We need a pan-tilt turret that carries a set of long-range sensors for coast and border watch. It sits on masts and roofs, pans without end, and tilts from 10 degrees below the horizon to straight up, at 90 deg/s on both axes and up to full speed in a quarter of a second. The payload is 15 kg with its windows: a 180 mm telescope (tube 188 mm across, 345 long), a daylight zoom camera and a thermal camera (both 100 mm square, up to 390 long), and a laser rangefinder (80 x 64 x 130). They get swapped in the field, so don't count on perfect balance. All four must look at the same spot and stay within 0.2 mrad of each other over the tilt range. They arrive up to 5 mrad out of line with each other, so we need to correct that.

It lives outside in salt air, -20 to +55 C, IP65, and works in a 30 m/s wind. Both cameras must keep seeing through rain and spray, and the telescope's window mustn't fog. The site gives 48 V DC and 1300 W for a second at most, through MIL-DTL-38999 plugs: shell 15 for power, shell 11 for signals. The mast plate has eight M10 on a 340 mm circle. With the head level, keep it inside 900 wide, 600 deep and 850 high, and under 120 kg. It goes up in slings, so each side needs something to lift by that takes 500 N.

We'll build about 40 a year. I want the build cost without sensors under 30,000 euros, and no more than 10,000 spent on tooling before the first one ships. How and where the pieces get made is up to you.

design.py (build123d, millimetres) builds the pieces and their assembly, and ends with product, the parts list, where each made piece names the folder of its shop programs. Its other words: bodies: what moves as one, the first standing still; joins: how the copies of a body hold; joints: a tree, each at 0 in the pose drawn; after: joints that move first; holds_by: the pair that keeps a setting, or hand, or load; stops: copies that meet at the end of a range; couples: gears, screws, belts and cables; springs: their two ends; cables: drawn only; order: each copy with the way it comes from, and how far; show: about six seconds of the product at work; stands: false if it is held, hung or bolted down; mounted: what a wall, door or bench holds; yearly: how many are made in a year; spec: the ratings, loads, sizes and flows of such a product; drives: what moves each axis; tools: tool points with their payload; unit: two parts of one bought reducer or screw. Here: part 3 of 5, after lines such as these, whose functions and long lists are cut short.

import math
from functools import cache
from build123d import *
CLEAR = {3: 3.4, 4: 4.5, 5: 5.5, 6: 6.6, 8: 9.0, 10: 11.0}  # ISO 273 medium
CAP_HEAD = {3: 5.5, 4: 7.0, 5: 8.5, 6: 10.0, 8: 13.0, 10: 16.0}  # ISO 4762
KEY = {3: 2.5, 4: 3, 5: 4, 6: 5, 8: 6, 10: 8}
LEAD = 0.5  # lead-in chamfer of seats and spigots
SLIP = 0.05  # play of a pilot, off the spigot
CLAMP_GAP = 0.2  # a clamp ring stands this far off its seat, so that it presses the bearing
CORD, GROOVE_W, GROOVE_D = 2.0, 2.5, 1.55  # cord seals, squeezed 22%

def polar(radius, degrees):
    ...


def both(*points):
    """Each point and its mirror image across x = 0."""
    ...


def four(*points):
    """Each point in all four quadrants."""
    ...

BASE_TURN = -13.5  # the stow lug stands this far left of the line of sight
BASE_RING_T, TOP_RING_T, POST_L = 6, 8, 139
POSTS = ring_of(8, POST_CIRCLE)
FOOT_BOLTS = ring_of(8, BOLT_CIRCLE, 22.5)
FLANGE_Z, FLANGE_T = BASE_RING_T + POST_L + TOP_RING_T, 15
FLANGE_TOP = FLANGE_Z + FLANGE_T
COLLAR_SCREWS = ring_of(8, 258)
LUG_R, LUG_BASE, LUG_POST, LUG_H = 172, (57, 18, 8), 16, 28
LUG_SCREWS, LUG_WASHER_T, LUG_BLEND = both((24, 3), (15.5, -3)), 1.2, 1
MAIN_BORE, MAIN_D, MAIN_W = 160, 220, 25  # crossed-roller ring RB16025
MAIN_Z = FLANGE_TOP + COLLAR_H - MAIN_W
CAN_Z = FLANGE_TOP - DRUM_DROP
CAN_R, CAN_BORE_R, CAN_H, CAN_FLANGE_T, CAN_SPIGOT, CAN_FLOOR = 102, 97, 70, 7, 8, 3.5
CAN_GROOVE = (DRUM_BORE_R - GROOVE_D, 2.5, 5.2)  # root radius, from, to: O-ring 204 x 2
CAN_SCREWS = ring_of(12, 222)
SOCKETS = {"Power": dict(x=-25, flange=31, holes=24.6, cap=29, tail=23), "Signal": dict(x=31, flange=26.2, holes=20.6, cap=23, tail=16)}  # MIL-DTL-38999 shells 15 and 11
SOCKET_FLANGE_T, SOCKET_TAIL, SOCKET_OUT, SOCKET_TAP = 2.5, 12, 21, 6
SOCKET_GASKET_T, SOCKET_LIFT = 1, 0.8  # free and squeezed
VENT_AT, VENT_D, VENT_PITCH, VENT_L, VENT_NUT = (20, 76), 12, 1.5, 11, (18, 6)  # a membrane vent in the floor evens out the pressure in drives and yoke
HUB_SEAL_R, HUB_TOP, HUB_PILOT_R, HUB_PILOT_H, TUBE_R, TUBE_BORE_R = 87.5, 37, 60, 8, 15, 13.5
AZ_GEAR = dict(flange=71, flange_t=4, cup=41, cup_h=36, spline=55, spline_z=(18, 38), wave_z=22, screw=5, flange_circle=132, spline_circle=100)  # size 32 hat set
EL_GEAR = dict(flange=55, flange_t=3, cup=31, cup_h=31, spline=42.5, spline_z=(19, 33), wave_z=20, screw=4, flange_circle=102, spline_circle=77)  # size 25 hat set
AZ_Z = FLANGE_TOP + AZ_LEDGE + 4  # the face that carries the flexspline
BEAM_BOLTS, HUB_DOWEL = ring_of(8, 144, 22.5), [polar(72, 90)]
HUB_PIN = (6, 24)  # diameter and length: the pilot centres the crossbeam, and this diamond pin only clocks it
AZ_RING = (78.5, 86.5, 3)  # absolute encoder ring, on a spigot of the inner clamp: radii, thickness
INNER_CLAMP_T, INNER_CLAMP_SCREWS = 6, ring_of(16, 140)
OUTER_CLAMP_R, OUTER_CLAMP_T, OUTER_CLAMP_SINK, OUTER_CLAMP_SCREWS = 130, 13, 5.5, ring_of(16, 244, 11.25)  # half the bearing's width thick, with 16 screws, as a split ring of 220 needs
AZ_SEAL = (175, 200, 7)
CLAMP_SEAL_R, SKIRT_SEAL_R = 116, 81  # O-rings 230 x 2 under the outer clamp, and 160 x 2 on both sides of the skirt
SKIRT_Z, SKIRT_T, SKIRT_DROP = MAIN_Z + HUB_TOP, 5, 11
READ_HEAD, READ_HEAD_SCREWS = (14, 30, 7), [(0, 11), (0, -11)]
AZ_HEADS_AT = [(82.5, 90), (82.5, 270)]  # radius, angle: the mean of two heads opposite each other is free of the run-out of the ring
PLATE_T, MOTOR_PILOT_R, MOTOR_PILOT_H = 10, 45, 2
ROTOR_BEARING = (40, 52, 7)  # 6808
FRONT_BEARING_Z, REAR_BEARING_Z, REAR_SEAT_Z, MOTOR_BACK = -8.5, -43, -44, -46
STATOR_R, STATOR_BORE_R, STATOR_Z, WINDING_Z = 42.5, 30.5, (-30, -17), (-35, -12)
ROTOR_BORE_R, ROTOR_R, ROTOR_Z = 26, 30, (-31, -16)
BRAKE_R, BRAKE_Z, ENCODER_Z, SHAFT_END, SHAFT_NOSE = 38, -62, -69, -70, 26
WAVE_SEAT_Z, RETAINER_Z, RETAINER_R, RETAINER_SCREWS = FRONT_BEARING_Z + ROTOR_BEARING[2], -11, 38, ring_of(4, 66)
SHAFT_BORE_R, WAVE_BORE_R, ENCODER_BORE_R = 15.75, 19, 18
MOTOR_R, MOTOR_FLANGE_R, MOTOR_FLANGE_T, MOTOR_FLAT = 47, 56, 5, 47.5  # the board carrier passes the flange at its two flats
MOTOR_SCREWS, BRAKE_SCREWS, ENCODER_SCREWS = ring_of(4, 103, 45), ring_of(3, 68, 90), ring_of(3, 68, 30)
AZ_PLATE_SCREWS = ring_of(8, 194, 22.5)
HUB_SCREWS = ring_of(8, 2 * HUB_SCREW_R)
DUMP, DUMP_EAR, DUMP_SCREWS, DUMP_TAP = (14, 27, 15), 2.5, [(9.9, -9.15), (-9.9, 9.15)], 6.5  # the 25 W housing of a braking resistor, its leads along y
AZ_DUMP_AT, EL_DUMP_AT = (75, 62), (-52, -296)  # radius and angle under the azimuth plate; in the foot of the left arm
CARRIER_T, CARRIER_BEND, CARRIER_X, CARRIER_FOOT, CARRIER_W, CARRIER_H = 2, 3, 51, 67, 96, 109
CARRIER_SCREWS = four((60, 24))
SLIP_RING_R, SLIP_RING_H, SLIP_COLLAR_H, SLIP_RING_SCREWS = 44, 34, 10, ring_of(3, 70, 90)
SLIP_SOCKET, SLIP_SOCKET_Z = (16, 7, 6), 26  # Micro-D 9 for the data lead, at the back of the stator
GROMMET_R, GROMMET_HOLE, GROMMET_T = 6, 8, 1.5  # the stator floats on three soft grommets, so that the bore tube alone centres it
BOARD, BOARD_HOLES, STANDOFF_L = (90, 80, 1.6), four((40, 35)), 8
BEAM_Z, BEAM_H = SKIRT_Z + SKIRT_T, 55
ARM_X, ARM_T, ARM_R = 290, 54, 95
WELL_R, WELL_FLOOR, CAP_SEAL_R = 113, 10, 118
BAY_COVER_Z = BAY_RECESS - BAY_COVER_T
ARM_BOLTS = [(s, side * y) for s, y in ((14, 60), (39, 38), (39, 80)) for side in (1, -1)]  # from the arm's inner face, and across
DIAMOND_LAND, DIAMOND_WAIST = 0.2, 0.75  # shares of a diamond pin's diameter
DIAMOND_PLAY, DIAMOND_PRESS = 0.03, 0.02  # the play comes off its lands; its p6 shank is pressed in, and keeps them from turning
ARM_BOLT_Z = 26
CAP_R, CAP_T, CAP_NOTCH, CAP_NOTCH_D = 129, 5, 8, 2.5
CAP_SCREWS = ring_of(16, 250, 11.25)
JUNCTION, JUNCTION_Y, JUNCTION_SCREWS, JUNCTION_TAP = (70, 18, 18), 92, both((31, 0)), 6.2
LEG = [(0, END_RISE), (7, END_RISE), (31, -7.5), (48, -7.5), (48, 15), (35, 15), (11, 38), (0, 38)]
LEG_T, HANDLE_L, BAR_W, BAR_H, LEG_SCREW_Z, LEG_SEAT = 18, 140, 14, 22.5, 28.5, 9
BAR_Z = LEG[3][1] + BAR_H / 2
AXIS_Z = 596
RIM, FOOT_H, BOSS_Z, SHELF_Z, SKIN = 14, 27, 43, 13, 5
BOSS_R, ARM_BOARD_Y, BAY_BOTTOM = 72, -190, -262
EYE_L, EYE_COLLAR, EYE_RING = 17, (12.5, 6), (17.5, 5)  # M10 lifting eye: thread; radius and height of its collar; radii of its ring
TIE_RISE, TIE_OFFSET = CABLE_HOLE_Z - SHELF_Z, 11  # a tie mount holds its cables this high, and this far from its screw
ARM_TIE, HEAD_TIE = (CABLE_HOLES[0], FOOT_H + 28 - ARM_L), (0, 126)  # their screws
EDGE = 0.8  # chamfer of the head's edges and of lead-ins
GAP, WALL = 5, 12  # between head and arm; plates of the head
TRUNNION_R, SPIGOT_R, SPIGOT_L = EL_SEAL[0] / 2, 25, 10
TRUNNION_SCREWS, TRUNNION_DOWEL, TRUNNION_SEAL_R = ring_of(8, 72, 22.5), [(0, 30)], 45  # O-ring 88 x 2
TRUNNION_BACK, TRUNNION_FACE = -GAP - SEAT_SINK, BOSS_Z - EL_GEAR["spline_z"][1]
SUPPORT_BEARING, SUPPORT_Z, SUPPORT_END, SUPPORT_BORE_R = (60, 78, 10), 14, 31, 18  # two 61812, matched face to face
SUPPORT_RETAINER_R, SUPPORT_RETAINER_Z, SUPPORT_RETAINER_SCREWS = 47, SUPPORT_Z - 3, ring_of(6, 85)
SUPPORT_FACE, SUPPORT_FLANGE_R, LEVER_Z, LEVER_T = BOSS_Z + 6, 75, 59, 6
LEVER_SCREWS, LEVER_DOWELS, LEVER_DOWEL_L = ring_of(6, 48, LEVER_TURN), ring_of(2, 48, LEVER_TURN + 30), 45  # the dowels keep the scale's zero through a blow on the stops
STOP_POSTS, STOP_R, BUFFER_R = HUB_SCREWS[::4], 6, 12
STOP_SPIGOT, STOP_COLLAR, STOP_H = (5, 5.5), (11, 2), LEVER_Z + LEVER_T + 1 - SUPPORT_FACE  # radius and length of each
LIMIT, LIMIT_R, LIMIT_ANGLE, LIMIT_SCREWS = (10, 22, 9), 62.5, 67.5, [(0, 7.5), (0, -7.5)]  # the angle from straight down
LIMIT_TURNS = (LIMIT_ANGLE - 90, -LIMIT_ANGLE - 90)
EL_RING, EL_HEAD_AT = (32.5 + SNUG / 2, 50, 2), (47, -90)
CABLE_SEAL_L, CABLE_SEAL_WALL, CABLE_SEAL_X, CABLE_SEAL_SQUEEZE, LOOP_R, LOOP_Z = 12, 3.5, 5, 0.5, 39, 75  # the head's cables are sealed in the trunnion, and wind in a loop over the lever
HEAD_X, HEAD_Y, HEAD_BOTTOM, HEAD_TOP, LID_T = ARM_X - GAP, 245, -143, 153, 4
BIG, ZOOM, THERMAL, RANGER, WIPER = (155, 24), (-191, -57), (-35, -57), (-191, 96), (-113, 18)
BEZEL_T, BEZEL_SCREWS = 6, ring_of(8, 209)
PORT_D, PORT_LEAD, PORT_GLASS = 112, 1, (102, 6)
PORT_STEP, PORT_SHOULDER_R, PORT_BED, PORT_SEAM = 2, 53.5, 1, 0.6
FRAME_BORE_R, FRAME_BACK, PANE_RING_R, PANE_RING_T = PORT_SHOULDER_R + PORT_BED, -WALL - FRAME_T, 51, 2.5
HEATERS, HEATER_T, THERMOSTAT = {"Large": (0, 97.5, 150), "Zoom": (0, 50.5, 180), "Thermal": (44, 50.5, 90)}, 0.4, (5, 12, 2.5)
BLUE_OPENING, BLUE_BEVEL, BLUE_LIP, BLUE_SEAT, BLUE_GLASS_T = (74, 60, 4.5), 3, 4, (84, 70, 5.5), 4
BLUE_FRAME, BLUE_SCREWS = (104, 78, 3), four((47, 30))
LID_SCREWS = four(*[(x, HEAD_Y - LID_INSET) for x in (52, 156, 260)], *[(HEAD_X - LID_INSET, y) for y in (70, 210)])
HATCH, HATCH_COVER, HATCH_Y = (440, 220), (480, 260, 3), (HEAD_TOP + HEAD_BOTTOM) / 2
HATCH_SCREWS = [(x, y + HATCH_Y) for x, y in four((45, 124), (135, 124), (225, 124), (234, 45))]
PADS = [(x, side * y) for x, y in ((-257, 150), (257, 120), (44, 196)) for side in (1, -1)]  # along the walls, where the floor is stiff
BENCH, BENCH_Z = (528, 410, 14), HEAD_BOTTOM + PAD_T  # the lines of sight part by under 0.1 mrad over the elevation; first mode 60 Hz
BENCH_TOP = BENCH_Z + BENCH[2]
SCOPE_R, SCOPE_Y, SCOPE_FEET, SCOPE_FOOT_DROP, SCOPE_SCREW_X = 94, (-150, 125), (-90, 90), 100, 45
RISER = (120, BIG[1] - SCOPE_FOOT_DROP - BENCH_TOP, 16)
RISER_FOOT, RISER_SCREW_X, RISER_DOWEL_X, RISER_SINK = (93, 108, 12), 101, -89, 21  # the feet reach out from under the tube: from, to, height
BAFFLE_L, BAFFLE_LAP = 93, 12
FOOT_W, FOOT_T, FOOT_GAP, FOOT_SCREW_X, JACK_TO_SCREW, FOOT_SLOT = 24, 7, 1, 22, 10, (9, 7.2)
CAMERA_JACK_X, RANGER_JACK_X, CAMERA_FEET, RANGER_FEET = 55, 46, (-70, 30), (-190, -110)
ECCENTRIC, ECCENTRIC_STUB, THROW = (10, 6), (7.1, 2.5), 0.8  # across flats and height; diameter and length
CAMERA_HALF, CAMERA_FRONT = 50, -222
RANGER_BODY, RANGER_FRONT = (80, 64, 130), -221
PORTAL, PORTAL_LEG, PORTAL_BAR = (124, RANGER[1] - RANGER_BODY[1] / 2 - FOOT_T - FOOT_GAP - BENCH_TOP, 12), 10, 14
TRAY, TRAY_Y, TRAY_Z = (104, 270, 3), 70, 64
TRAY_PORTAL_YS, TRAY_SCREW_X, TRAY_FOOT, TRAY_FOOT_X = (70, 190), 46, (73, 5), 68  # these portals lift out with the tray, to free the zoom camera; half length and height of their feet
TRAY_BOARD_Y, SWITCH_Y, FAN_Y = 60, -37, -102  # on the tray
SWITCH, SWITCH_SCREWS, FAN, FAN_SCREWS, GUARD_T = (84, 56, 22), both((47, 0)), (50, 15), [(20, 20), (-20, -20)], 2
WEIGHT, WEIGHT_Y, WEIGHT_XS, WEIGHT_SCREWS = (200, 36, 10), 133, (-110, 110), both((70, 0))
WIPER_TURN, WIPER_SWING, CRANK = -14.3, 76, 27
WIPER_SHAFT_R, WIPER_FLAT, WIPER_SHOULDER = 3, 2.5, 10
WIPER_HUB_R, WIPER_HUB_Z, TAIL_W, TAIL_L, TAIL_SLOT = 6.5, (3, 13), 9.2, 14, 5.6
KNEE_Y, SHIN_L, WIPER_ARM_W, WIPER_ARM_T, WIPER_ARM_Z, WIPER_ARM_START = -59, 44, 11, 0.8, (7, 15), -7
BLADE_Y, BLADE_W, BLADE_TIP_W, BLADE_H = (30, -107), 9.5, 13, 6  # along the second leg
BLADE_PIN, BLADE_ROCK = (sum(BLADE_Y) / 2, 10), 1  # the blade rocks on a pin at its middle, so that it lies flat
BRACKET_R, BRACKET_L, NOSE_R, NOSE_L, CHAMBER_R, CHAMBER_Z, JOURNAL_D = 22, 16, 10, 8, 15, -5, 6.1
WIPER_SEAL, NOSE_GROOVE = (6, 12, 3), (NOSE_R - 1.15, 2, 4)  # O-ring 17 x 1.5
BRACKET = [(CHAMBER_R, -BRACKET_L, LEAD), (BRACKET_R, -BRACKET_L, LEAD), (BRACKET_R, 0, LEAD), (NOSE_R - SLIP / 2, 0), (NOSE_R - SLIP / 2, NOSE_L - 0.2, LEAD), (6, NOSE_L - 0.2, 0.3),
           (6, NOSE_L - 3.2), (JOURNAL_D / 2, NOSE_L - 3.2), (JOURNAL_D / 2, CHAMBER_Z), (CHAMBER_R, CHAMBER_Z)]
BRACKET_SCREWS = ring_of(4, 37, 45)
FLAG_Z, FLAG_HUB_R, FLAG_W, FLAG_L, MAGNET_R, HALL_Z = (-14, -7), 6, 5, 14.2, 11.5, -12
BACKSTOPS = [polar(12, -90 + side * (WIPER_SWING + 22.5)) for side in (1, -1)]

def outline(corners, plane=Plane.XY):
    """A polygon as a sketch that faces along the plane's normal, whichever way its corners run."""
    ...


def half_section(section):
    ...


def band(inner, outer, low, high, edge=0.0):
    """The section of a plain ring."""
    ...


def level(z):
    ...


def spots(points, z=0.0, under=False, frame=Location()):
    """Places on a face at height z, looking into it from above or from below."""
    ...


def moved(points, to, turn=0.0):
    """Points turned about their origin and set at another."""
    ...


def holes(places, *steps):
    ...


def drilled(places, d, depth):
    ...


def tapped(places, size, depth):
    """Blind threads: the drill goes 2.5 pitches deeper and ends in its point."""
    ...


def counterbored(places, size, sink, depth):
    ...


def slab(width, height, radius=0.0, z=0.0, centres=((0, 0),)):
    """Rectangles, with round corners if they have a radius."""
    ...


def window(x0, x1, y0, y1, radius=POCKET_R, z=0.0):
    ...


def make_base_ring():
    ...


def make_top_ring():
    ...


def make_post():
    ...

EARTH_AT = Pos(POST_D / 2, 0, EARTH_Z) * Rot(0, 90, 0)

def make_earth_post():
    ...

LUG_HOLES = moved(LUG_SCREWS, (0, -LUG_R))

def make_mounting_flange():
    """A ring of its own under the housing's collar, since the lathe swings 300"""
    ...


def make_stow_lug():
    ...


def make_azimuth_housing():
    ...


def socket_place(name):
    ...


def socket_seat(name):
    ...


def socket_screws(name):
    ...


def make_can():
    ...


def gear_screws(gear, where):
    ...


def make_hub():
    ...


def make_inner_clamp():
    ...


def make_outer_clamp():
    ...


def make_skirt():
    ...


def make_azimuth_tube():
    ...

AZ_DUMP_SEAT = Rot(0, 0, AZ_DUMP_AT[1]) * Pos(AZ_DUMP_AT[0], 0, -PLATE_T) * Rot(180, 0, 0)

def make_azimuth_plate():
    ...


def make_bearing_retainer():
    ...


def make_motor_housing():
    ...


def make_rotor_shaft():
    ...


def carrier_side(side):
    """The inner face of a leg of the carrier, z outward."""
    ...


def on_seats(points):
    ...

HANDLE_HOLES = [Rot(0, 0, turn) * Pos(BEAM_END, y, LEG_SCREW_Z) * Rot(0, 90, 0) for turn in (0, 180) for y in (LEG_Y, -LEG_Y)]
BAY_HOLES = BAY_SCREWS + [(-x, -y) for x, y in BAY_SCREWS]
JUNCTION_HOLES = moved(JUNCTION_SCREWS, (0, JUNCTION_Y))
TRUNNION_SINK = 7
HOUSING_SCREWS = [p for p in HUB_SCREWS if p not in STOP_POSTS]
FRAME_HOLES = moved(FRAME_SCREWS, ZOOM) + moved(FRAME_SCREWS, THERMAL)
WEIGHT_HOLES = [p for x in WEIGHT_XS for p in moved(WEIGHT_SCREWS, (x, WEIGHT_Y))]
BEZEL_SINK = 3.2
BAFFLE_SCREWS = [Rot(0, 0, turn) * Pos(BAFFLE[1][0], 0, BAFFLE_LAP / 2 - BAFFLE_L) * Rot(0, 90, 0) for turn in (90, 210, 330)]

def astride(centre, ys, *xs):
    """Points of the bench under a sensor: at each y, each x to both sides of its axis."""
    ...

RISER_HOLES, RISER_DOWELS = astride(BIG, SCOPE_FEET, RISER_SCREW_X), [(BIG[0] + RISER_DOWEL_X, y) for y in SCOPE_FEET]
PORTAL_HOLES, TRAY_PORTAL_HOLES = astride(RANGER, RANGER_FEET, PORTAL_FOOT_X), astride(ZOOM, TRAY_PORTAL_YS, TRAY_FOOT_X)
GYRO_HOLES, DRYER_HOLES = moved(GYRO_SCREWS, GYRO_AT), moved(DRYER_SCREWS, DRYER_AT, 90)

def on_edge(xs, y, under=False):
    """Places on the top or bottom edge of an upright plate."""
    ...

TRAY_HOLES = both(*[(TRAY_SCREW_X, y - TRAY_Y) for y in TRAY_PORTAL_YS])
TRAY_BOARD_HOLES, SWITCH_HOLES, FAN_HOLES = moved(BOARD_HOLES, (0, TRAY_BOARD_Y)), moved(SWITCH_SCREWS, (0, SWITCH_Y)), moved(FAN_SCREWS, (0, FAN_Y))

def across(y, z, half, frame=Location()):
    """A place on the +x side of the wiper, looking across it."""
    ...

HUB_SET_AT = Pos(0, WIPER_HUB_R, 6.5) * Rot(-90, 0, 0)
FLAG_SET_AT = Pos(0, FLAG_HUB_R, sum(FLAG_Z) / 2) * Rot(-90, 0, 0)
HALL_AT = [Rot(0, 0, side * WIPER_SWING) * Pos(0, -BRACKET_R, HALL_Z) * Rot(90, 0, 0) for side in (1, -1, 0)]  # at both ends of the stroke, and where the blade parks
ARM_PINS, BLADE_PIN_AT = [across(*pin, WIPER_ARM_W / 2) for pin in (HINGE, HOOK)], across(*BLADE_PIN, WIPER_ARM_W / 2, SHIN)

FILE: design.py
def make_wiper_bracket():
    with BuildPart() as bracket:
        revolve(half_section(BRACKET), Axis.Z)
        revolve(half_section(band(NOSE_GROOVE[0], NOSE_R, *NOSE_GROOVE[1:])), Axis.Z, mode=Mode.SUBTRACT)
        drilled(spots(BRACKET_SCREWS), CLEAR[3], BRACKET_L)
        drilled(spots(BACKSTOPS), 3, -CHAMBER_Z)
        drilled(HALL_AT, 4.1, 9)
    return bracket.part


def make_wiper_flag():
    with BuildPart() as flag:
        with BuildSketch(level(FLAG_Z[0])) as plan:
            Circle(FLAG_HUB_R)
            Rectangle(FLAG_W, FLAG_L, align=(Align.CENTER, Align.MAX))
            fillet([v for v in plan.vertices() if -FLAG_HUB_R < v.Y < -1], 2.2)
            Circle(WIPER_SHAFT_R + SLIP / 2, mode=Mode.SUBTRACT)
        extrude(amount=FLAG_Z[1] - FLAG_Z[0])
        drilled([FLAG_SET_AT], 3, FLAG_HUB_R)  # M3
        drilled(spots([(0, -MAGNET_R)], FLAG_Z[0], under=True), 3.1, 2)
    return flag.part


# ================================================================ bought parts
@cache
def make_screw(standard, d, length):
    head, tip = CAP_HEAD[d] / 2, min(0.12 * d, 0.6)
    shank = [(0, -length), (d / 2, -length, tip)]
    section, top, key = {
        "ISO4762": (shank + [(d / 2, 0), (head, 0), (head, d, 0.08 * d), (0, d)], d, KEY[d]),
        "ISO7380": (shank + [(d / 2, 0), (0.95 * d, 0), (0.95 * d, 0.08 * d), (0.75 * d, 0.34 * d), (0.4 * d, 0.55 * d), (0, 0.55 * d)], 0.55 * d, 0.63 * d),
        "ISO10642": (shank + [(d / 2, -0.62 * d), (1.12 * d, 0), (0, 0)], 0, 0.63 * d),
        "ISO4026": (shank + [(d / 2, 0), (0, 0)], 0, d / 2)}[standard]
    with BuildPart() as screw:
        revolve(half_section(section), Axis.Z)
        with BuildSketch(level(top)):
            RegularPolygon(key / 2, 6, major_radius=False)
        extrude(amount=-(0.55 if standard == "ISO4762" else 0.35) * d, mode=Mode.SUBTRACT)
    return screw.part


CAPTIVE_L, CAPTIVE_H = 19, 10


@cache
def make_captive_screw():
    """An M4x25 socket screw with its washer and spring collar, drawn as one"""
    neck = CAPTIVE_H - 4
    with BuildPart() as screw:
        revolve(half_section([(0, -CAPTIVE_L), (2, -CAPTIVE_L, LEAD), (2, 0), (4.5, 0), (4.5, 1), (3.5, 1), (3.5, 3.5, LEAD), (2.5, 3.5), (2.5, neck), (3.5, neck, 0.3), (3.5, CAPTIVE_H, 0.3), (0, CAPTIVE_H)]), Axis.Z)
        with BuildSketch(level(CAPTIVE_H)):
            RegularPolygon(KEY[4] / 2, 6, major_radius=False)
        extrude(amount=-2.2, mode=Mode.SUBTRACT)
    return screw.part


@cache
def make_ring(inner, outer, low, high, edge=0.0):
    """Washers, pins, standoffs, glasses, encoder rings, buffers and bearing rings."""
    with BuildPart() as ring:
        revolve(half_section(band(inner, outer, low, high, edge)), Axis.Z)
    return ring.part


def make_pin(d, length):
    return make_ring(0, d / 2, 0, length, 0.1 * d)


@cache
def make_diamond_pin(d, length):
    """Its lower half is pressed in. The head bears only on two lands, which face along x: across the line to the round dowel or pilot."""
    shank, seat, head = length / 2, (d + DIAMOND_PRESS) / 2, (d - DIAMOND_PLAY) / 2
    land, waist = DIAMOND_LAND * d, DIAMOND_WAIST * d
    reach = math.sqrt(head ** 2 - (land / 2) ** 2)
    flanks = [(reach, land / 2), (0, waist / 2), (-reach, land / 2)]
    with BuildPart() as pin:
        revolve(half_section([(0, 0), (seat, 0, EDGE), (seat, shank), (head, shank), (head, length, EDGE), (0, length)]), Axis.Z)
        with BuildSketch(level(shank)):
            add(outline([*flanks, (-d, land / 2), (0, d), (d, land / 2)]))
            mirror(about=Plane.XZ)
        extrude(amount=length - shank, mode=Mode.SUBTRACT)
    return pin.part


def make_spring_pin(length):
    """ISO 8752, 2 mm, as it sits in its hole."""
    return make_ring(0.6, 1, 0, length)


@cache
def make_wave_spring():
    """The rear rotor bearing's spring, 2.5 high when free."""
    radius, strip, height = ROTOR_BEARING[1] / 2 - 0.25, 0.4, REAR_BEARING_Z - REAR_SEAT_Z + 0.2
    crests = [(k * 12.3, (height - strip) * (k % 2 == 0)) for k in range(-3, 4)]
    with BuildPart() as spring:
        with BuildSketch(Plane.XZ):
            with BuildLine():
                for lift in (0, strip):
                    Spline(*[(x, z + lift) for x, z in crests], tangents=[(1, 0)] * len(crests))
                for x, z in (crests[0], crests[-1]):
                    Line((x, z), (x, z + strip))
            make_face()
        extrude(amount=2 * radius, both=True)
        revolve(half_section(band(23.6, radius, -1, height + 1)), Axis.Z, mode=Mode.INTERSECT)
    return spring.part


@cache
def make_tie_mount():
    """A screwed saddle with its tie round two cables, which run along y."""
    with BuildPart() as mount:
        extrude(window(-5, 5, -5, TIE_OFFSET + 2.5, 1), 3)
        with BuildSketch(Plane.XZ.offset(-TIE_OFFSET)):
            Rectangle(10, TIE_RISE, align=(Align.CENTER, Align.MIN))
            with Locations((0, TIE_RISE)):
                SlotOverall(13.6, 7.6)
                SlotOverall(11.2, 5.2, mode=Mode.SUBTRACT)
        extrude(amount=2.5, both=True)
        drilled(spots([(0, 0)], 3), CLEAR[3], 3)
    return mount.part


def make_nut(d, flats, height):
    with BuildPart() as nut:
        with BuildSketch():
            RegularPolygon(flats / 2, 6, major_radius=False)
            Circle(d / 2, mode=Mode.SUBTRACT)
        extrude(amount=height)
    return nut.part


@cache
def make_eccentric():
    """Its bore is on the axis, its stub and hexagon are off it."""
    with BuildPart() as spacer:
        with BuildSketch():
            with Locations((0, THROW)):
                RegularPolygon(ECCENTRIC[0] / 2, 6, major_radius=False)
        extrude(amount=ECCENTRIC[1])
        with Locations((0, THROW)):
            Cylinder(ECCENTRIC_STUB[0] / 2, ECCENTRIC_STUB[1], align=(Align.CENTER, Align.CENTER, Align.MAX))
        drilled(spots([(0, 0)], ECCENTRIC[1]), 5.1, ECCENTRIC[1] + ECCENTRIC_STUB[1])
    return spacer.part


CLIP_Z, CLIP_T = -WIPER_ARM_W - 0.5, 0.4


def make_clevis_pin():
    """The blade comes off with this pin, whose groove takes an E-clip."""
    with BuildPart() as pin:
        revolve(half_section([(0, CLIP_Z - 1), (1, CLIP_Z - 1, 0.2), (1, 0), (2, 0), (2, 1, 0.3), (0, 1)]), Axis.Z)
        revolve(half_section(band(0.75, 1, CLIP_Z, CLIP_Z + CLIP_T + 0.05)), Axis.Z, mode=Mode.SUBTRACT)
    return pin.part


def make_e_clip():
    with BuildPart() as clip:
        with BuildSketch():
            Circle(2)
            Circle(0.75, mode=Mode.SUBTRACT)
            Rectangle(3, 1.3, align=(Align.MAX, Align.CENTER), mode=Mode.SUBTRACT)
        extrude(amount=CLIP_T)
    return clip.part


@cache
def make_grommet():
    """One of a pair of stepped bushes, which meet in the carrier's hole."""
    waist = GROMMET_HOLE / 2
    with BuildPart() as grommet:
        revolve(half_section([(1.6, -CARRIER_T / 2), (waist, -CARRIER_T / 2), (waist, 0), (GROMMET_R, 0), (GROMMET_R, GROMMET_T, LEAD), (1.6, GROMMET_T)]), Axis.Z)
    return grommet.part


@cache
def make_cable_seal():
    with BuildPart() as seal:
        revolve(half_section(band(0, SUPPORT_BORE_R + CABLE_SEAL_SQUEEZE, 0, CABLE_SEAL_L, 1)), Axis.Z)
        revolve(half_section(band(0, SUPPORT_BORE_R + CABLE_SEAL_SQUEEZE - CABLE_SEAL_WALL, 0, CABLE_SEAL_L - CABLE_SEAL_WALL)), Axis.Z, mode=Mode.SUBTRACT)
        drilled(spots(both((CABLE_SEAL_X, 0)), CABLE_SEAL_L), 5, CABLE_SEAL_L)
    return seal.part


@cache
def make_braking_resistor():
    with BuildPart() as resistor:
        with BuildSketch():
            with Locations(*[(x - math.copysign(1, x), y) for x, y in DUMP_SCREWS]):
                RectangleRounded(10, 8, 2)
        extrude(amount=DUMP_EAR)
        extrude(slab(*DUMP[:2]), DUMP[2])
        drilled(spots(DUMP_SCREWS, DUMP_EAR), 3.2, DUMP_EAR)
    return resistor.part


@cache
def make_port_pane():
    nose, thickness = PORT_GLASS[0] / 2, PORT_GLASS[1]
    with BuildPart() as pane:
        revolve(half_section([(0, -thickness), (PORT_SHOULDER_R, -thickness, LEAD), (PORT_SHOULDER_R, -PORT_STEP, 0.3), (nose, -PORT_STEP), (nose, 0, 0.3), (0, 0)]), Axis.Z)
    return pane.part


def make_heater(name):
    """On the back of a pane, with its thermostat and thermal fuse potted at the rim."""
    inner, outer, angle = HEATERS[name]
    with BuildPart() as heater:
        revolve(half_section(band(inner, outer, -HEATER_T, 0)), Axis.Z)
        extrude(Rot(0, 0, angle) * slab(*THERMOSTAT[:2], 1, -HEATER_T, [(outer - THERMOSTAT[0] / 2 - LEAD, 0)]), -THERMOSTAT[2])
    return heater.part


@cache
def make_o_ring(bore, cord):
    with BuildPart() as ring:
        Torus((bore + cord) / 2, cord / 2)
    return ring.part


@cache
def make_lip_seal(bore, outside, width):
    r, rim = bore / 2, outside / 2
    wall = (rim - r) / 4
    with BuildPart() as seal:
        revolve(half_section([(r + wall / 2, 0), (rim, 0, LEAD), (rim, width), (rim - wall, width), (rim - wall, 0.3 * width), (r + 1.6 * wall, 0.3 * width), (r + 1.2 * wall, 0.9 * width),
                              (r, 0.9 * width), (r, 0.6 * width)]), Axis.Z)
    return seal.part


@cache
def make_bearing_ring(bore, outside, width, outer, rollers=False):
    """One ring of a bearing; the row of balls or crossed rollers is drawn as one with the inner ring"""
    pitch, row = (bore + outside) / 4, (outside - bore) / 8
    with BuildPart() as ring:
        revolve(half_section(band(pitch + 0.3 * row, outside / 2, 0, width, LEAD) if outer else band(bore / 2, pitch - 0.3 * row, 0, width, LEAD)), Axis.Z)
        with BuildSketch(Plane.XZ):
            with Locations((pitch, width / 2)):
                RegularPolygon(row + 0.03 * outer, 4) if rollers else Circle(row + 0.02 * outer)
        revolve(axis=Axis.Z, mode=Mode.SUBTRACT if outer else Mode.ADD)
    return ring.part


EL_RACE = (2 * EL_GEAR["cup"] + 3, 2 * EL_GEAR["flange"])


def make_output_ring(outer):
    """The crossed-roller bearing of the size 25 gear unit, with its screw holes."""
    low, high = EL_GEAR["flange_t"], EL_GEAR["spline_z"][0]
    with BuildPart() as ring:
        add(Pos(0, 0, low + (not outer)) * make_ring(*((44, EL_RACE[1] / 2) if outer else (EL_RACE[0] / 2, 43.5)), 0, high - low - 1, LEAD))
        with BuildSketch(Plane.XZ):
            with Locations((43.75, (low + high) / 2)):
                RegularPolygon(3 + 0.03 * outer, 4)
        revolve(axis=Axis.Z, mode=Mode.SUBTRACT if outer else Mode.ADD)
        drilled(spots(gear_screws(EL_GEAR, "flange" if outer else "spline"), high), CLEAR[4] if outer else 4, high)
    return ring.part


def make_flexspline(gear):
    cup, rim = gear["cup"], gear["flange_circle"] / 2 - 5
    with BuildPart() as spline:
        revolve(half_section([(rim, 0), (gear["flange"], 0, LEAD), (gear["flange"], gear["flange_t"]), (rim, gear["flange_t"]), (rim, 2), (cup, 2), (cup, gear["cup_h"]), (cup - 0.8, gear["cup_h"]), (cup - 0.8, 1.2), (rim, 1.2)]), Axis.Z)
        drilled(spots(gear_screws(gear, "flange"), gear["flange_t"]), CLEAR[gear["screw"]], gear["flange_t"])
    return spline.part


def make_circular_spline(gear):
    """Tapped for the azimuth hub; drilled through where the bearing's ring takes the screws."""
    low, high = gear["spline_z"]
    with BuildPart() as spline:
        revolve(half_section(band(gear["cup"] + 0.1, gear["spline"], low, high, LEAD)), Axis.Z)
        drilled(spots(gear_screws(gear, "spline"), high), 5 if gear is AZ_GEAR else CLEAR[4], high - low)
    return spline.part


def make_wave_generator(gear):
    rim, low, high = gear["cup"] - 0.85, gear["wave_z"], gear["cup_h"]
    with BuildPart() as wave:
        revolve(half_section([(WAVE_BORE_R, WAVE_SEAT_Z, LEAD), (22, WAVE_SEAT_Z), (22, low), (rim, low, LEAD), (rim, high, LEAD), (16, high), (16, SHAFT_NOSE + 0.5), (WAVE_BORE_R, SHAFT_NOSE + 0.5)]), Axis.Z)
    return wave.part


@cache
def make_stator():
    (low, high), (coil_low, coil_high) = STATOR_Z, WINDING_Z
    with BuildPart() as stator:
        revolve(half_section(band(STATOR_BORE_R, STATOR_R, low, high, LEAD)), Axis.Z)
        revolve(half_section(band(STATOR_BORE_R + 1.5, STATOR_R - 1.5, coil_low, coil_high, 1.2)), Axis.Z)
    return stator.part


BRAKE_SINK = 4


@cache
def make_brake_body():
    with BuildPart() as body:
        revolve(half_section([(22.5, BRAKE_Z), (BRAKE_R, BRAKE_Z, LEAD), (BRAKE_R, MOTOR_BACK, LEAD), (22.5, MOTOR_BACK), (22.5, -48.9), (30.5, -48.9), (30.5, -51.1), (22.5, -51.1)]), Axis.Z)
        counterbored(spots(BRAKE_SCREWS, BRAKE_Z, under=True), 3, BRAKE_SINK, MOTOR_BACK - BRAKE_Z)
        tapped(spots(ENCODER_SCREWS, BRAKE_Z, under=True), 3, 7)
    return body.part


@cache
def make_brake_disc():
    with BuildPart() as disc:
        revolve(half_section([(WAVE_BORE_R, BRAKE_Z + 2, LEAD), (22, BRAKE_Z + 2), (22, -51), (30, -51), (30, -49), (22, -49), (22, MOTOR_BACK), (WAVE_BORE_R, MOTOR_BACK, LEAD)]), Axis.Z)
    return disc.part


@cache
def make_encoder_reader():
    with BuildPart() as reader:
        revolve(half_section(band(24.5, BRAKE_R, ENCODER_Z, BRAKE_Z, LEAD)), Axis.Z)
        counterbored(spots(ENCODER_SCREWS, ENCODER_Z, under=True), 3, 3, BRAKE_Z - ENCODER_Z)
    return reader.part


@cache
def make_sensor_block(size, screws, sink=3.2):
    """A read head or limit switch, with two sunk M3 screws."""
    with BuildPart() as block:
        extrude(slab(*size[:2], 1), size[2])
        counterbored(spots(screws, size[2]), 3, sink, size[2])
    return block.part


def make_eared_box(size, screws, screw, ear=3):
    """A module on a mounting flange."""
    with BuildPart() as box:
        extrude(slab(*size[:2], 2), size[2])
        extrude(slab(2 * screws[0][0] + 10, size[1], 2), ear)
        drilled(spots(screws, ear), CLEAR[screw], ear)
    return box.part


def make_junction():
    with BuildPart() as strip:
        extrude(slab(*JUNCTION[:2], 1), 3)
        with BuildSketch():
            with GridLocations(6.4, 0, 8, 1):
                Rectangle(6, JUNCTION[1])
        extrude(amount=JUNCTION[2])
        drilled(spots(JUNCTION_SCREWS, 3), CLEAR[4], 3)
    return strip.part


def make_slip_ring_stator():
    with BuildPart() as stator:
        revolve(half_section([(0, 0), (SLIP_RING_R, 0, 1), (SLIP_RING_R, SLIP_RING_H - 1, 1), (20.05, SLIP_RING_H - 1), (20.05, 3), (0, 3)]), Axis.Z)
        extrude(slab(*SLIP_SOCKET[:2], 1).moved(Pos(0, SLIP_RING_R - 2, SLIP_SOCKET_Z) * Rot(-90, 0, 0)), SLIP_SOCKET[2] + 2)
        tapped(spots(SLIP_RING_SCREWS, under=True), 3, 7)
    return stator.part


SLIP_SET_AT = Pos(0, -21, SLIP_RING_H + SLIP_COLLAR_H / 2) * Rot(90, 0, 0)


def make_slip_ring_rotor():
    top = SLIP_RING_H + SLIP_COLLAR_H
    with BuildPart() as rotor:
        revolve(half_section([(0, 3.1), (20, 3.1), (20, SLIP_RING_H - 0.8), (21, SLIP_RING_H - 0.8), (21, top, LEAD), (TUBE_R, top, LEAD), (TUBE_R, SLIP_RING_H), (0, SLIP_RING_H)]), Axis.Z)
        drilled([SLIP_SET_AT], 4, 8)
    return rotor.part


def make_socket(name):
    """A square-flange receptacle with its dust cap screwed on."""
    size = SOCKETS[name]
    cap, tail = size["cap"] / 2, size["tail"] / 2
    with BuildPart() as socket:
        extrude(slab(size["flange"], size["flange"], 3), SOCKET_FLANGE_T)
        revolve(half_section([(0, -SOCKET_TAIL), (tail, -SOCKET_TAIL, LEAD), (tail, 0), (cap - 1.5, 0), (cap - 1.5, 8), (cap, 8), (cap, SOCKET_OUT, 1), (2.5, SOCKET_OUT), (2.5, SOCKET_OUT + 2, 0.8), (0, SOCKET_OUT + 2)]), Axis.Z)
        drilled(spots(socket_screws(name), SOCKET_FLANGE_T), CLEAR[3], SOCKET_FLANGE_T)
    return socket.part


def make_socket_gasket(name):
    size = SOCKETS[name]
    with BuildPart() as gasket:
        extrude(slab(size["flange"], size["flange"], 3), SOCKET_GASKET_T)
        drilled(spots([(0, 0)], SOCKET_GASKET_T), size["tail"] + 0.5, SOCKET_GASKET_T)
        drilled(spots(socket_screws(name), SOCKET_GASKET_T), CLEAR[3], SOCKET_GASKET_T)
    return gasket.part


def make_plug(d, head, height, length):
    """A valve or vent: a hexagon on a threaded body."""
    with BuildPart() as plug:
        with BuildSketch():
            RegularPolygon(head / 2, 6, major_radius=False)
        extrude(amount=height / 2)
        revolve(half_section([(0, -length), (d / 2, -length, LEAD), (d / 2, height, 1), (0, height)]), Axis.Z)
    return plug.part


@cache
def make_lifting_eye():
    """DIN 580, M10"""
    (collar, height), (middle, wire) = EYE_COLLAR, EYE_RING
    with BuildPart() as eye:
        revolve(half_section([(0, -EYE_L), (5, -EYE_L, EDGE), (5, 0), (collar, 0), (collar, height, 1), (0, height)]), Axis.Z)
        with Locations(Pos(0, 0, middle + wire) * Rot(90, 0, 0)):
            Torus(middle, wire)
    return eye.part


def make_fan():
    with BuildPart() as fan:
        extrude(slab(FAN[0], FAN[0], 4), FAN[1])
        drilled(spots([(0, 0)], FAN[1]), FAN[0] - 3, FAN[1])
        Cylinder(11, FAN[1], align=(Align.CENTER, Align.CENTER, Align.MIN))
        with BuildSketch():
            with PolarLocations(17, 7):
                Rectangle(15, 2, rotation=20)
        extrude(amount=FAN[1] - 3)
        drilled(spots(four(FAN_SCREWS[0]), FAN[1]), CLEAR[3], FAN[1])
    return fan.part


def make_fan_guard():
    with BuildPart() as guard:
        with BuildSketch():
            for radius in (24, 17, 10):
                Circle(radius)
                Circle(radius - 1.5, mode=Mode.SUBTRACT)
            for turn in (45, -45):
                Rectangle(2 * math.hypot(*FAN_SCREWS[0]), 1.5, rotation=turn)
            with Locations(*four(FAN_SCREWS[0])):
                Circle(3.5)
                Circle(CLEAR[3] / 2, mode=Mode.SUBTRACT)
        extrude(amount=GUARD_T)
    return guard.part


def make_blue_glass():
    with BuildPart() as glass:
        extrude(slab(BLUE_SEAT[0] - 0.4, BLUE_SEAT[1] - 0.4, BLUE_SEAT[2]), BLUE_GLASS_T)
    return glass.part


# The sensors look along +z, with their fronts at z = 0 and y up.
def under_sensor(points, drop, front):
    """Places on a sensor's underside, from their (x, y) in the head."""
    return [Pos(x, -drop, front - y) * Rot(90, 0, 0) for x, y in points]


SCOPE_L, SCOPE_TAIL = SCOPE_Y[1] - SCOPE_Y[0], 70
SCOPE_TAPS = under_sensor(both(*[(SCOPE_SCREW_X, y) for y in SCOPE_FEET]), SCOPE_FOOT_DROP, SCOPE_Y[0])
CAMERA_TAPS = under_sensor(astride((0, 0), CAMERA_FEET, FOOT_SCREW_X), CAMERA_HALF, CAMERA_FRONT)
RANGER_TAPS, SENSOR_TAP = under_sensor(astride((0, 0), RANGER_FEET, FOOT_SCREW_X), RANGER_BODY[1] / 2, RANGER_FRONT), 10.5
ZOOM_L, THERMAL_L = 390, 330


def make_telescope():
    with BuildPart() as scope:
        for y in SCOPE_FEET:
            extrude(window(-RISER[0] / 2, RISER[0] / 2, -SCOPE_FOOT_DROP, -60, 0, SCOPE_Y[0] - y), RISER[2] / 2, both=True)
        revolve(half_section([(0, 0), (SCOPE_R, 0, LEAD), (SCOPE_R, -SCOPE_L, 6), (0, -SCOPE_L)]), Axis.Z)
        holes(spots([(0, 0)]), (182, 0), (182, 14), (176, 14), (176, SCOPE_L - 45), (110, SCOPE_L - 37), (36, SCOPE_L - 34), (36, SCOPE_L - 4))  # tube and primary mirror
        extrude(slab(72, 72, 6, -SCOPE_L), -SCOPE_TAIL)
        tapped(SCOPE_TAPS, 6, 9)
    return scope.part


def make_corrector():
    with BuildPart() as lens:
        revolve(half_section([(0, -14), (90, -14), (90, -4), (0, -4)]), Axis.Z)
    return lens.part


def make_camera(length, barrel):
    """A lens barrel with stepped retaining rings, on a square body."""
    with BuildPart() as camera:
        revolve(half_section([(0, -16), (33, -16), (33, -10), (39, -10), (39, -5), (45, -5), (45, 0), (CAMERA_HALF, 0, 1), (CAMERA_HALF, -barrel / 2), (43, -barrel / 2 - 10), (43, -barrel), (0, -barrel)]), Axis.Z)
        extrude(slab(2 * CAMERA_HALF - 4, 2 * CAMERA_HALF, 8, -barrel), barrel - length)
        tapped(CAMERA_TAPS, 5, SENSOR_TAP)
    return camera.part

@cache
def make_objective():
    with BuildPart() as lens:
        with BuildSketch(Plane.XZ):
            with BuildLine():
                Polyline((0, -6), (0, -16), (33, -16), (33, -12))
                RadiusArc((33, -12), (0, -6), -94)
            make_face()
        revolve(axis=Axis.Z)
    return lens.part


def make_rangefinder():
    width, height, length = RANGER_BODY
    with BuildPart() as ranger:
        extrude(slab(width, height, 4), -length)
        holes(spots([(-10, -2)]), (50, 0), (44, 5), (0, 2))  # receiver
        holes(spots([(27, -2)]), (22, 0), (18, 5), (0, 3))  # laser
        tapped(RANGER_TAPS, 5, SENSOR_TAP)
    return ranger.part


WIPER_MOTOR_L, WIPER_FLANGE_T = 66, 3


def make_wiper_motor():
    with BuildPart() as motor:
        revolve(half_section([(0, -WIPER_MOTOR_L), (12, -WIPER_MOTOR_L, 1), (12, -30), (13, -30), (13, -WIPER_FLANGE_T), (BRACKET_R, -WIPER_FLANGE_T), (BRACKET_R, 0), (CHAMBER_R - SLIP, 0), (CHAMBER_R - SLIP, 1),
                              (WIPER_SHAFT_R + 0.03, 1), (WIPER_SHAFT_R + 0.03, -12.1), (0, -12.1)]), Axis.Z)
        drilled(spots(BRACKET_SCREWS), CLEAR[3], WIPER_FLANGE_T)
    return motor.part


WIPER_STUB = WIPER_HUB_Z[1] + 5


def make_wiper_shaft():
    """The gear motor's output, with a flat under each set screw and an M4 end."""
    back = -WALL - BRACKET_L - 12
    with BuildPart() as shaft:
        revolve(half_section([(0, back), (WIPER_SHAFT_R, back), (WIPER_SHAFT_R, WIPER_SHOULDER, 0.3), (2, WIPER_SHOULDER), (2, WIPER_STUB, 0.4), (0, WIPER_STUB)]), Axis.Z)
        for low, high in (WIPER_HUB_Z, (FLAG_Z[0] - WALL, FLAG_Z[1] - WALL)):
            extrude(window(-3, 3, WIPER_FLAT, 4, 0, low), high - low, mode=Mode.SUBTRACT)
    return shaft.part


def blade_spine_plan(z):
    return window(-2.5, 2.5, BLADE_Y[1] + 6, BLADE_Y[0] - 5, 0, z)


def make_blade_rubber():
    top, tip = BLADE_Y
    with BuildPart() as blade:
        with BuildSketch(level(2.5)):
            with Locations((0, (top + tip) / 2)):
                SlotOverall(top - tip, BLADE_W, rotation=90)
            with Locations((0, tip + 10)):
                SlotOverall(20, BLADE_TIP_W, rotation=90)
        extrude(amount=BLADE_H - 2.5)
        extrude(outline([(-0.4, 0), (0.4, 0), (1.5, 2.5), (-1.5, 2.5)], Plane.XZ.offset(2 - top)), top - tip - 4)
        extrude(blade_spine_plan(BLADE_H - 2), 2, mode=Mode.SUBTRACT)
    return blade.part


def make_blade_spine():
    with BuildPart() as spine:
        extrude(blade_spine_plan(BLADE_H - 2), 2)
        extrude(window(-TAIL_W / 2, TAIL_W / 2, BLADE_PIN[0] - 4, BLADE_PIN[0] + 4, 0, BLADE_H), 7)
        drilled([across(*BLADE_PIN, TAIL_W / 2)], 2.1, TAIL_W)
    return spine.part


# ================================================================ places
BASE = Rot(0, 0, BASE_TURN)
AZ = BASE * Pos(0, 0, AZ_Z)  # the azimuth drive, z toward its output
HUB_AT, CAN_AT, BEAM = Pos(0, 0, MAIN_Z), BASE * Pos(0, 0, CAN_Z), Pos(0, 0, BEAM_Z)
CARRIER = AZ * Pos(0, 0, -PLATE_T - CARRIER_H)
SLIP_RING = CARRIER * Pos(0, 0, CARRIER_T + GROMMET_T)
VENT = CAN_AT * Pos(*VENT_AT, -CAN_H) * Rot(180, 0, 0)
LEFT, RIGHT = [Location(Plane((end * ARM_X, 0, AXIS_Z), x_dir=(0, end, 0), z_dir=(end, 0, 0))) for end in (-1, 1)]  # the arms, z outward
EL = LEFT * Pos(0, 0, BOSS_Z) * Rot(0, 180, 0)  # the elevation drive, z toward its output
DRIVES, ARMS, ENDS = (AZ, EL), (LEFT, RIGHT), (BEAM, BEAM * Rot(0, 0, 180))
HEAD = Pos(0, 0, AXIS_Z)
FACE, BACK = HEAD * Pos(0, -HEAD_Y) * Rot(90, 0, 0), HEAD * Rot(0, 0, 180) * Pos(0, -HEAD_Y) * Rot(90, 0, 0)
BENCH_AT, TRAY_AT = HEAD * Pos(0, 0, BENCH_Z), HEAD * Pos(ZOOM[0], TRAY_Y, TRAY_Z)
WIPE = FACE * Pos(*WIPER) * Rot(0, 0, WIPER_TURN)
WIPER_DRIVE = WIPE * Pos(0, 0, -WALL)
POWER_BOARD, AZ_BOARD = [CARRIER * carrier_side(side) * Pos(0, 0, STANDOFF_L) for side in (1, -1)]
EL_BOARD, CONTROL_BOARD = [arm * Pos(0, ARM_BOARD_Y, SHELF_Z) for arm in ARMS]
HEAD_BOARD = TRAY_AT * Pos(0, TRAY_BOARD_Y, STANDOFF_L)
AZ_HEADS = [AZ * Rot(0, 0, angle) * Pos(radius, 0) for radius, angle in AZ_HEADS_AT]
EL_HEAD = RIGHT * Pos(*polar(*EL_HEAD_AT), SUPPORT_FACE) * Rot(0, 0, EL_HEAD_AT[1])
READ_HEADS = [*AZ_HEADS, EL_HEAD]
LIMITS = [RIGHT * Rot(0, 0, turn) * Pos(LIMIT_R, 0, SUPPORT_FACE) for turn in LIMIT_TURNS]
DUMPS = [AZ * AZ_DUMP_SEAT, LEFT * Pos(*EL_DUMP_AT, SHELF_Z)]
CABLE_SEAL_ZS = (TRUNNION_BACK - SPIGOT_L, LEVER_Z - CABLE_SEAL_L)
RISERS_AT = [HEAD * Pos(BIG[0], y, BENCH_TOP) * Rot(90, 0, 0) for y in SCOPE_FEET]
# The front foot, the rear foot and the x of their screws: zoom camera, thermal camera, rangefinder.
MOUNTS = [(*[HEAD * Pos(centre[0], y, base + FOOT_GAP) for y in ys], jack_x + JACK_TO_SCREW) for centre, ys, base, jack_x in
          ((ZOOM, CAMERA_FEET, BENCH_TOP, CAMERA_JACK_X), (THERMAL, CAMERA_FEET, BENCH_TOP, CAMERA_JACK_X), (RANGER, RANGER_FEET, BENCH_TOP + PORTAL[1], RANGER_JACK_X))]
FEET = [foot for mount in MOUNTS for foot in mount[:2]]
TIES = [RIGHT * Pos(*ARM_TIE, SHELF_Z), RIGHT * Pos(*HEAD_TIE, -GAP - WALL) * Rot(180, 0, 0)]
CORD_RISE = CORD / 2 - GROOVE_D  # a cord's middle above the face with the groove
WASHER_T, SPRING_WASHER_T = 2, 2.5


def sensor_at(centre, front):
    return FACE * Pos(*centre, -HEAD_Y - front)


SCOPE = sensor_at(BIG, SCOPE_Y[0])
BAFFLE_AT = SCOPE * Pos(0, 0, BAFFLE_L - BAFFLE_LAP)


def on(frames, points, z=0.0, under=False):
    """The same places on several frames."""
    return [place for frame in frames for place in spots(points, z, under, frame)]


def foot_seats(front, rear, x):
    """Where a sensor's four screws pass the tops of its feet; the last one has the eccentric."""
    return on([front, rear], both((-x, 0)), FOOT_T)


SCREWS = {  # standard, thread, length, places; all are set with medium thread locker
    "Earth screw": ("ISO4762", 5, 8, [BASE * Pos(*POSTS[0], BASE_RING_T) * EARTH_AT * Pos(0, 0, 2)]),
    "Flange bolt": ("ISO4762", 10, 30, on([BASE], FOOT_BOLTS, FLANGE_TOP + WASHER_T + SPRING_WASHER_T)),
    "Collar screw": ("ISO4762", 6, 20, on([BASE], COLLAR_SCREWS, FLANGE_Z + 6.5, True)),
    "Lug screw": ("ISO4762", 4, 16, on([BASE], LUG_HOLES, FLANGE_TOP + LUG_BASE[2] + LUG_WASHER_T)),
    "Outer clamp screw": ("ISO4762", 5, 16, on([BASE], OUTER_CLAMP_SCREWS, MAIN_Z + MAIN_W + OUTER_CLAMP_T - OUTER_CLAMP_SINK)),
    "Inner clamp screw": ("ISO10642", 4, 12, on([HUB_AT], INNER_CLAMP_SCREWS, -INNER_CLAMP_T, True)),
    "Hub screw": ("ISO4762", 5, 35, on([HUB_AT], gear_screws(AZ_GEAR, "spline"), HUB_TOP + HUB_PILOT_H)),
    "Azimuth gear screw": ("ISO4762", 5, 12, on([AZ], gear_screws(AZ_GEAR, "flange"), AZ_GEAR["flange_t"])),
    "Azimuth plate screw": ("ISO4762", 5, 16, on([AZ], AZ_PLATE_SCREWS, -PLATE_T, True)),
    "Motor screw": ("ISO4762", 4, 14, on(DRIVES, MOTOR_SCREWS, -PLATE_T - MOTOR_FLANGE_T, True)),
    "Retainer screw": ("ISO10642", 3, 8, on(DRIVES, RETAINER_SCREWS, RETAINER_Z, True)),
    "Resistor screw": ("ISO4762", 3, 8, on(DUMPS, DUMP_SCREWS, DUMP_EAR)),
    "Brake screw": ("ISO4762", 3, 20, on(DRIVES, BRAKE_SCREWS, BRAKE_Z + BRAKE_SINK, True)),
    "Encoder screw": ("ISO4762", 3, 10, on(DRIVES, ENCODER_SCREWS, ENCODER_Z + 3, True)),
    "Read head screw": ("ISO4762", 3, 10, on(READ_HEADS, READ_HEAD_SCREWS, READ_HEAD[2] - 3.2)),
    "Carrier screw": ("ISO4762", 4, 10, on([AZ], CARRIER_SCREWS, -PLATE_T - CARRIER_T, True)),
    "Slip ring screw": ("ISO7380", 3, 10, on([CARRIER], SLIP_RING_SCREWS, -GROMMET_T, True)),
    "Slip ring set screw": ("ISO4026", 4, 6, [SLIP_RING * SLIP_SET_AT * Pos(0, 0, -SLIP)]),
    "Board screw": ("ISO4762", 3, 8, on([POWER_BOARD, AZ_BOARD, EL_BOARD, CONTROL_BOARD, HEAD_BOARD], BOARD_HOLES, BOARD[2])),
    "Socket screw": ("ISO4762", 3, 8, [p for name in SOCKETS for p in on([CAN_AT * socket_seat(name)], socket_screws(name), SOCKET_FLANGE_T)]),
    "Can screw": ("ISO4762", 4, 16, on([CAN_AT], CAN_SCREWS, -CAN_FLANGE_T, True)),
    "Beam bolt": ("ISO4762", 8, 25, on([BEAM], BEAM_BOLTS, WELL_FLOOR)),
    "Junction screw": ("ISO4762", 4, 8, on([BEAM], JUNCTION_HOLES, WELL_FLOOR + 3)),
    "Bay screw": ("ISO7380", 3, 8, on([BEAM], BAY_HOLES, BAY_COVER_Z, True)),
    "Cap screw": ("ISO7380", 3, 8, on([BEAM], CAP_SCREWS, BEAM_H + CAP_T - CAP_NOTCH_D)),
    "Arm bolt": ("ISO4762", 8, 30, on([BEAM], on_seats(ARM_BOLTS), ARM_BOLT_Z, True)),
    "Leg screw": ("ISO4762", 6, 20, [BEAM * p * Pos(0, 0, LEG_SEAT) for p in HANDLE_HOLES]),
    "Bar screw": ("ISO4762", 6, 16, [BEAM * p * Pos(LEG_SCREW_Z - BAR_Z, 0, LEG[3][0] + BAR_W - 7) for p in HANDLE_HOLES]),
    "Elevation gear screw": ("ISO4762", 4, 25, on([EL], gear_screws(EL_GEAR, "flange"), EL_GEAR["spline_z"][0] - 1)),
    "Spline screw": ("ISO4762", 4, 35, on([LEFT], gear_screws(EL_GEAR, "spline"), TRUNNION_BACK + TRUNNION_SINK, True)),
    "Elevation plate screw": ("ISO4762", 5, 20, on([LEFT], HUB_SCREWS, BOSS_Z + PLATE_T)),
    "Trunnion screw": ("ISO4762", 6, 20, on(ARMS, TRUNNION_SCREWS, -GAP - WALL, True)),
    "Support retainer screw": ("ISO10642", 3, 10, on([RIGHT], SUPPORT_RETAINER_SCREWS, SUPPORT_RETAINER_Z, True)),
    "Housing screw": ("ISO4762", 5, 16, on([RIGHT], HOUSING_SCREWS, SUPPORT_FACE)),
    "Stop screw": ("ISO4762", 5, 35, on([RIGHT], STOP_POSTS, SUPPORT_FACE + STOP_H)),
    "Lever screw": ("ISO4762", 5, 45, on([RIGHT], LEVER_SCREWS, LEVER_Z + LEVER_T)),
    "Limit screw": ("ISO4762", 3, 10, on(LIMITS, LIMIT_SCREWS, LIMIT[2] - 4.5)),
    "Tie screw": ("ISO7380", 3, 8, on(TIES, [(0, 0)], 3)),
    "Bezel screw": ("ISO4762", 3, 10, on([FACE], moved(BEZEL_SCREWS, BIG), BEZEL_T - BEZEL_SINK)),
    "Port screw": ("ISO4762", 3, 12, on([FACE], FRAME_HOLES, FRAME_BACK - PANE_RING_T, True)),
    "Frame screw": ("ISO4762", 3, 10, on([FACE], moved(BLUE_SCREWS, RANGER), -WALL - BLUE_FRAME[2], True)),
    "Wiper motor screw": ("ISO4762", 3, 25, on([WIPER_DRIVE], BRACKET_SCREWS, -BRACKET_L - WIPER_FLANGE_T, True)),
    "Hub set screw": ("ISO4026", 3, 6, [WIPE * HUB_SET_AT * Pos(0, 0, WIPER_FLAT + 6 - WIPER_HUB_R)]),
    "Flag set screw": ("ISO4026", 3, 4, [WIPER_DRIVE * FLAG_SET_AT * Pos(0, 0, WIPER_FLAT + 4 - FLAG_HUB_R)]),
    "Baffle screw": ("ISO4026", 4, 5, [BAFFLE_AT * p for p in BAFFLE_SCREWS]),
    "Telescope screw": ("ISO4762", 6, 25, [riser * p for riser in RISERS_AT for p in on_edge((SCOPE_SCREW_X, -SCOPE_SCREW_X), RISER_SINK, under=True)]),
    "Riser screw": ("ISO4762", 6, 25, on([BENCH_AT], RISER_HOLES, BENCH[2] + RISER_FOOT[2])),
    "Camera screw": ("ISO10642", 5, 16, on(FEET[:4], both((FOOT_SCREW_X, 0)), 0, True)),
    "Rangefinder screw": ("ISO10642", 5, 16, on(FEET[4:], both((FOOT_SCREW_X, 0)), 0, True)),
    "Jack screw": ("ISO4026", 5, 10, [p for _, rear, x in MOUNTS for p in on([rear], both((x - JACK_TO_SCREW, 0)), 10 - FOOT_GAP)]),
    "Foot screw": ("ISO4762", 5, 20, [seat * Pos(0, 0, rise) for mount in MOUNTS for seat, rise in zip(foot_seats(*mount), (1, 1, 1, ECCENTRIC[1]))]),
    "Portal screw": ("ISO4762", 4, 25, on([BENCH_AT], PORTAL_HOLES, 0, True)),
    "Tray portal screw": ("ISO4762", 4, 16, on([BENCH_AT], TRAY_PORTAL_HOLES, BENCH[2] + TRAY_FOOT[1])),
    "Tray screw": ("ISO4762", 4, 12, on([TRAY_AT], TRAY_HOLES, TRAY[2])),
    "Switch screw": ("ISO4762", 3, 6, on([TRAY_AT], SWITCH_HOLES, TRAY[2] + 3)),
    "Fan screw": ("ISO4762", 3, 20, on([TRAY_AT], FAN_HOLES, TRAY[2] + FAN[1] + GUARD_T)),
    "Gyro screw": ("ISO4762", 4, 12, on([BENCH_AT], GYRO_HOLES, BENCH[2] + 3)),
    "Desiccator screw": ("ISO4762", 4, 12, on([BENCH_AT], DRYER_HOLES, BENCH[2] + 3)),
    "Bench screw": ("ISO4762", 6, 20, on([BENCH_AT], PADS, BENCH[2])),
    "Weight screw": ("ISO4762", 4, 16, on([BACK], WEIGHT_HOLES, -WALL - WEIGHT[2], True)),
    "Hatch screw": ("ISO7380", 4, 10, on([BACK], HATCH_SCREWS, HATCH_COVER[2])),
    "Lid screw": ("ISO10642", 3, 10, on([HEAD], LID_SCREWS, HEAD_TOP + LID_T)),
}


def screws(name):
    return [place * make_screw(*SCREWS[name][:3]) for place in SCREWS[name][3]]


def rings(places, sizes, outer):
    return [place * make_bearing_ring(*sizes, outer) for place in places]


ROTOR_BEARINGS = [drive * Pos(0, 0, z) for drive in DRIVES for z in (REAR_BEARING_Z, FRONT_BEARING_Z)]
SUPPORT_BEARINGS = [RIGHT * Pos(0, 0, SUPPORT_Z + k * SUPPORT_BEARING[2]) for k in range(2)]
WIPER_PINS = [WIPE * pin * Pos(0, 0, -WIPER_ARM_W - 0.5) for pin in ARM_PINS]

if __name__ == "__main__":
    assembly = Compound(children=[
        BASE * make_base_ring(),  # Base ring-1
        *[BASE * Pos(x, y, BASE_RING_T) * make_post() for x, y in POSTS[1:]],  # Post
        BASE * Pos(*POSTS[0], BASE_RING_T) * make_earth_post(),  # Earth post-1
        BASE * Pos(0, 0, BASE_RING_T + POST_L) * make_top_ring(),  # Top ring-1
        *[SCREWS["Earth screw"][3][0] * Pos(0, 0, -k) * make_ring(2.65, 5, 0, 1) for k in (2, 1)],  # Earth washer
        BASE * Pos(0, 0, FLANGE_Z) * make_mounting_flange(),  # Mounting flange-1
        *[p * make_ring(5.25, 10, 0, WASHER_T) for p in on([BASE], FOOT_BOLTS, FLANGE_TOP)],  # Flange washer
        *[p * make_ring(5.1, 8, 0, SPRING_WASHER_T, 0.4) for p in on([BASE], FOOT_BOLTS, FLANGE_TOP + WASHER_T)],  # Lock washer
        BASE * Pos(0, -LUG_R, FLANGE_TOP) * make_stow_lug(),  # Stow lug-1
        *[p * make_ring(2.05, 3.5, 0, LUG_WASHER_T, 0.2) for p in on([BASE], LUG_HOLES, FLANGE_TOP + LUG_BASE[2])],  # Lug washer
        BASE * Pos(0, 0, FLANGE_TOP) * make_azimuth_housing(),  # Azimuth housing-1
        CAN_AT * make_can(),  # Can-1
        CAN_AT * Pos(0, 0, sum(CAN_GROOVE[1:]) / 2) * make_o_ring(204, CORD),  # Can O-ring-1
        CAN_AT * socket_place("Signal") * make_socket_gasket("Signal"),  # Signal gasket-1
        CAN_AT * socket_place("Power") * make_socket_gasket("Power"),  # Power gasket-1
        CAN_AT * socket_seat("Signal") * make_socket("Signal"),  # Signal socket-1
        CAN_AT * socket_seat("Power") * make_socket("Power"),  # Power socket-1
        VENT * make_plug(VENT_D, 17, 8, VENT_L),  # Vent-1
        CAN_AT * Pos(*VENT_AT, CAN_FLOOR - CAN_H) * make_nut(VENT_D, *VENT_NUT),  # Vent nut-1
        HUB_AT * make_bearing_ring(MAIN_BORE, MAIN_D, MAIN_W, True, True),  # Main bearing outer-1
        HUB_AT * make_bearing_ring(MAIN_BORE, MAIN_D, MAIN_W, False, True),  # Main bearing inner-1
        HUB_AT * make_hub(),  # Hub-1
        HUB_AT * Pos(0, 0, -INNER_CLAMP_T) * make_inner_clamp(),  # Inner clamp-1
        HUB_AT * Pos(0, 0, -INNER_CLAMP_T - AZ_RING[2]) * make_ring(*AZ_RING[:2], 0, AZ_RING[2]),  # Azimuth encoder ring-1
        BASE * Pos(0, 0, MAIN_Z + MAIN_W) * make_outer_clamp(),  # Outer clamp-1
        HUB_AT * Pos(0, 0, MAIN_W + 1) * make_lip_seal(*AZ_SEAL),  # Azimuth seal-1
        HUB_AT * Pos(0, 0, MAIN_W + CLAMP_GAP + CORD_RISE) * make_o_ring(2 * CLAMP_SEAL_R - CORD, CORD),  # Clamp O-ring-1
        Pos(0, 0, SKIRT_Z) * make_skirt(),  # Skirt-1
        *[Pos(0, 0, z - CORD_RISE) * make_o_ring(2 * SKIRT_SEAL_R - CORD, CORD) for z in (SKIRT_Z, BEAM_Z)],  # Skirt O-ring
        HUB_AT * Pos(*HUB_DOWEL[0], HUB_TOP - 10) * make_diamond_pin(*HUB_PIN),  # Hub dowel-1
        HUB_AT * Pos(0, 0, HUB_TOP + HUB_PILOT_H) * make_azimuth_tube(),  # Azimuth tube-1
        AZ * make_azimuth_plate(),  # Azimuth plate-1
        AZ * make_flexspline(AZ_GEAR),  # Azimuth flexspline-1
        Pos(0, 0, AZ_Z) * make_circular_spline(AZ_GEAR),  # Azimuth circular spline-1
        AZ * make_wave_generator(AZ_GEAR),  # Azimuth wave generator-1
        *[drive * make_motor_housing() for drive in DRIVES],  # Motor housing
        *[drive * make_rotor_shaft() for drive in DRIVES],  # Rotor shaft
        *[drive * make_bearing_retainer() for drive in DRIVES],  # Bearing retainer
        *[drive * make_stator() for drive in DRIVES],  # Stator
        *[drive * make_ring(ROTOR_BORE_R, ROTOR_R, *ROTOR_Z, LEAD) for drive in DRIVES],  # Rotor
        *rings(ROTOR_BEARINGS, ROTOR_BEARING, True),  # Rotor bearing outer
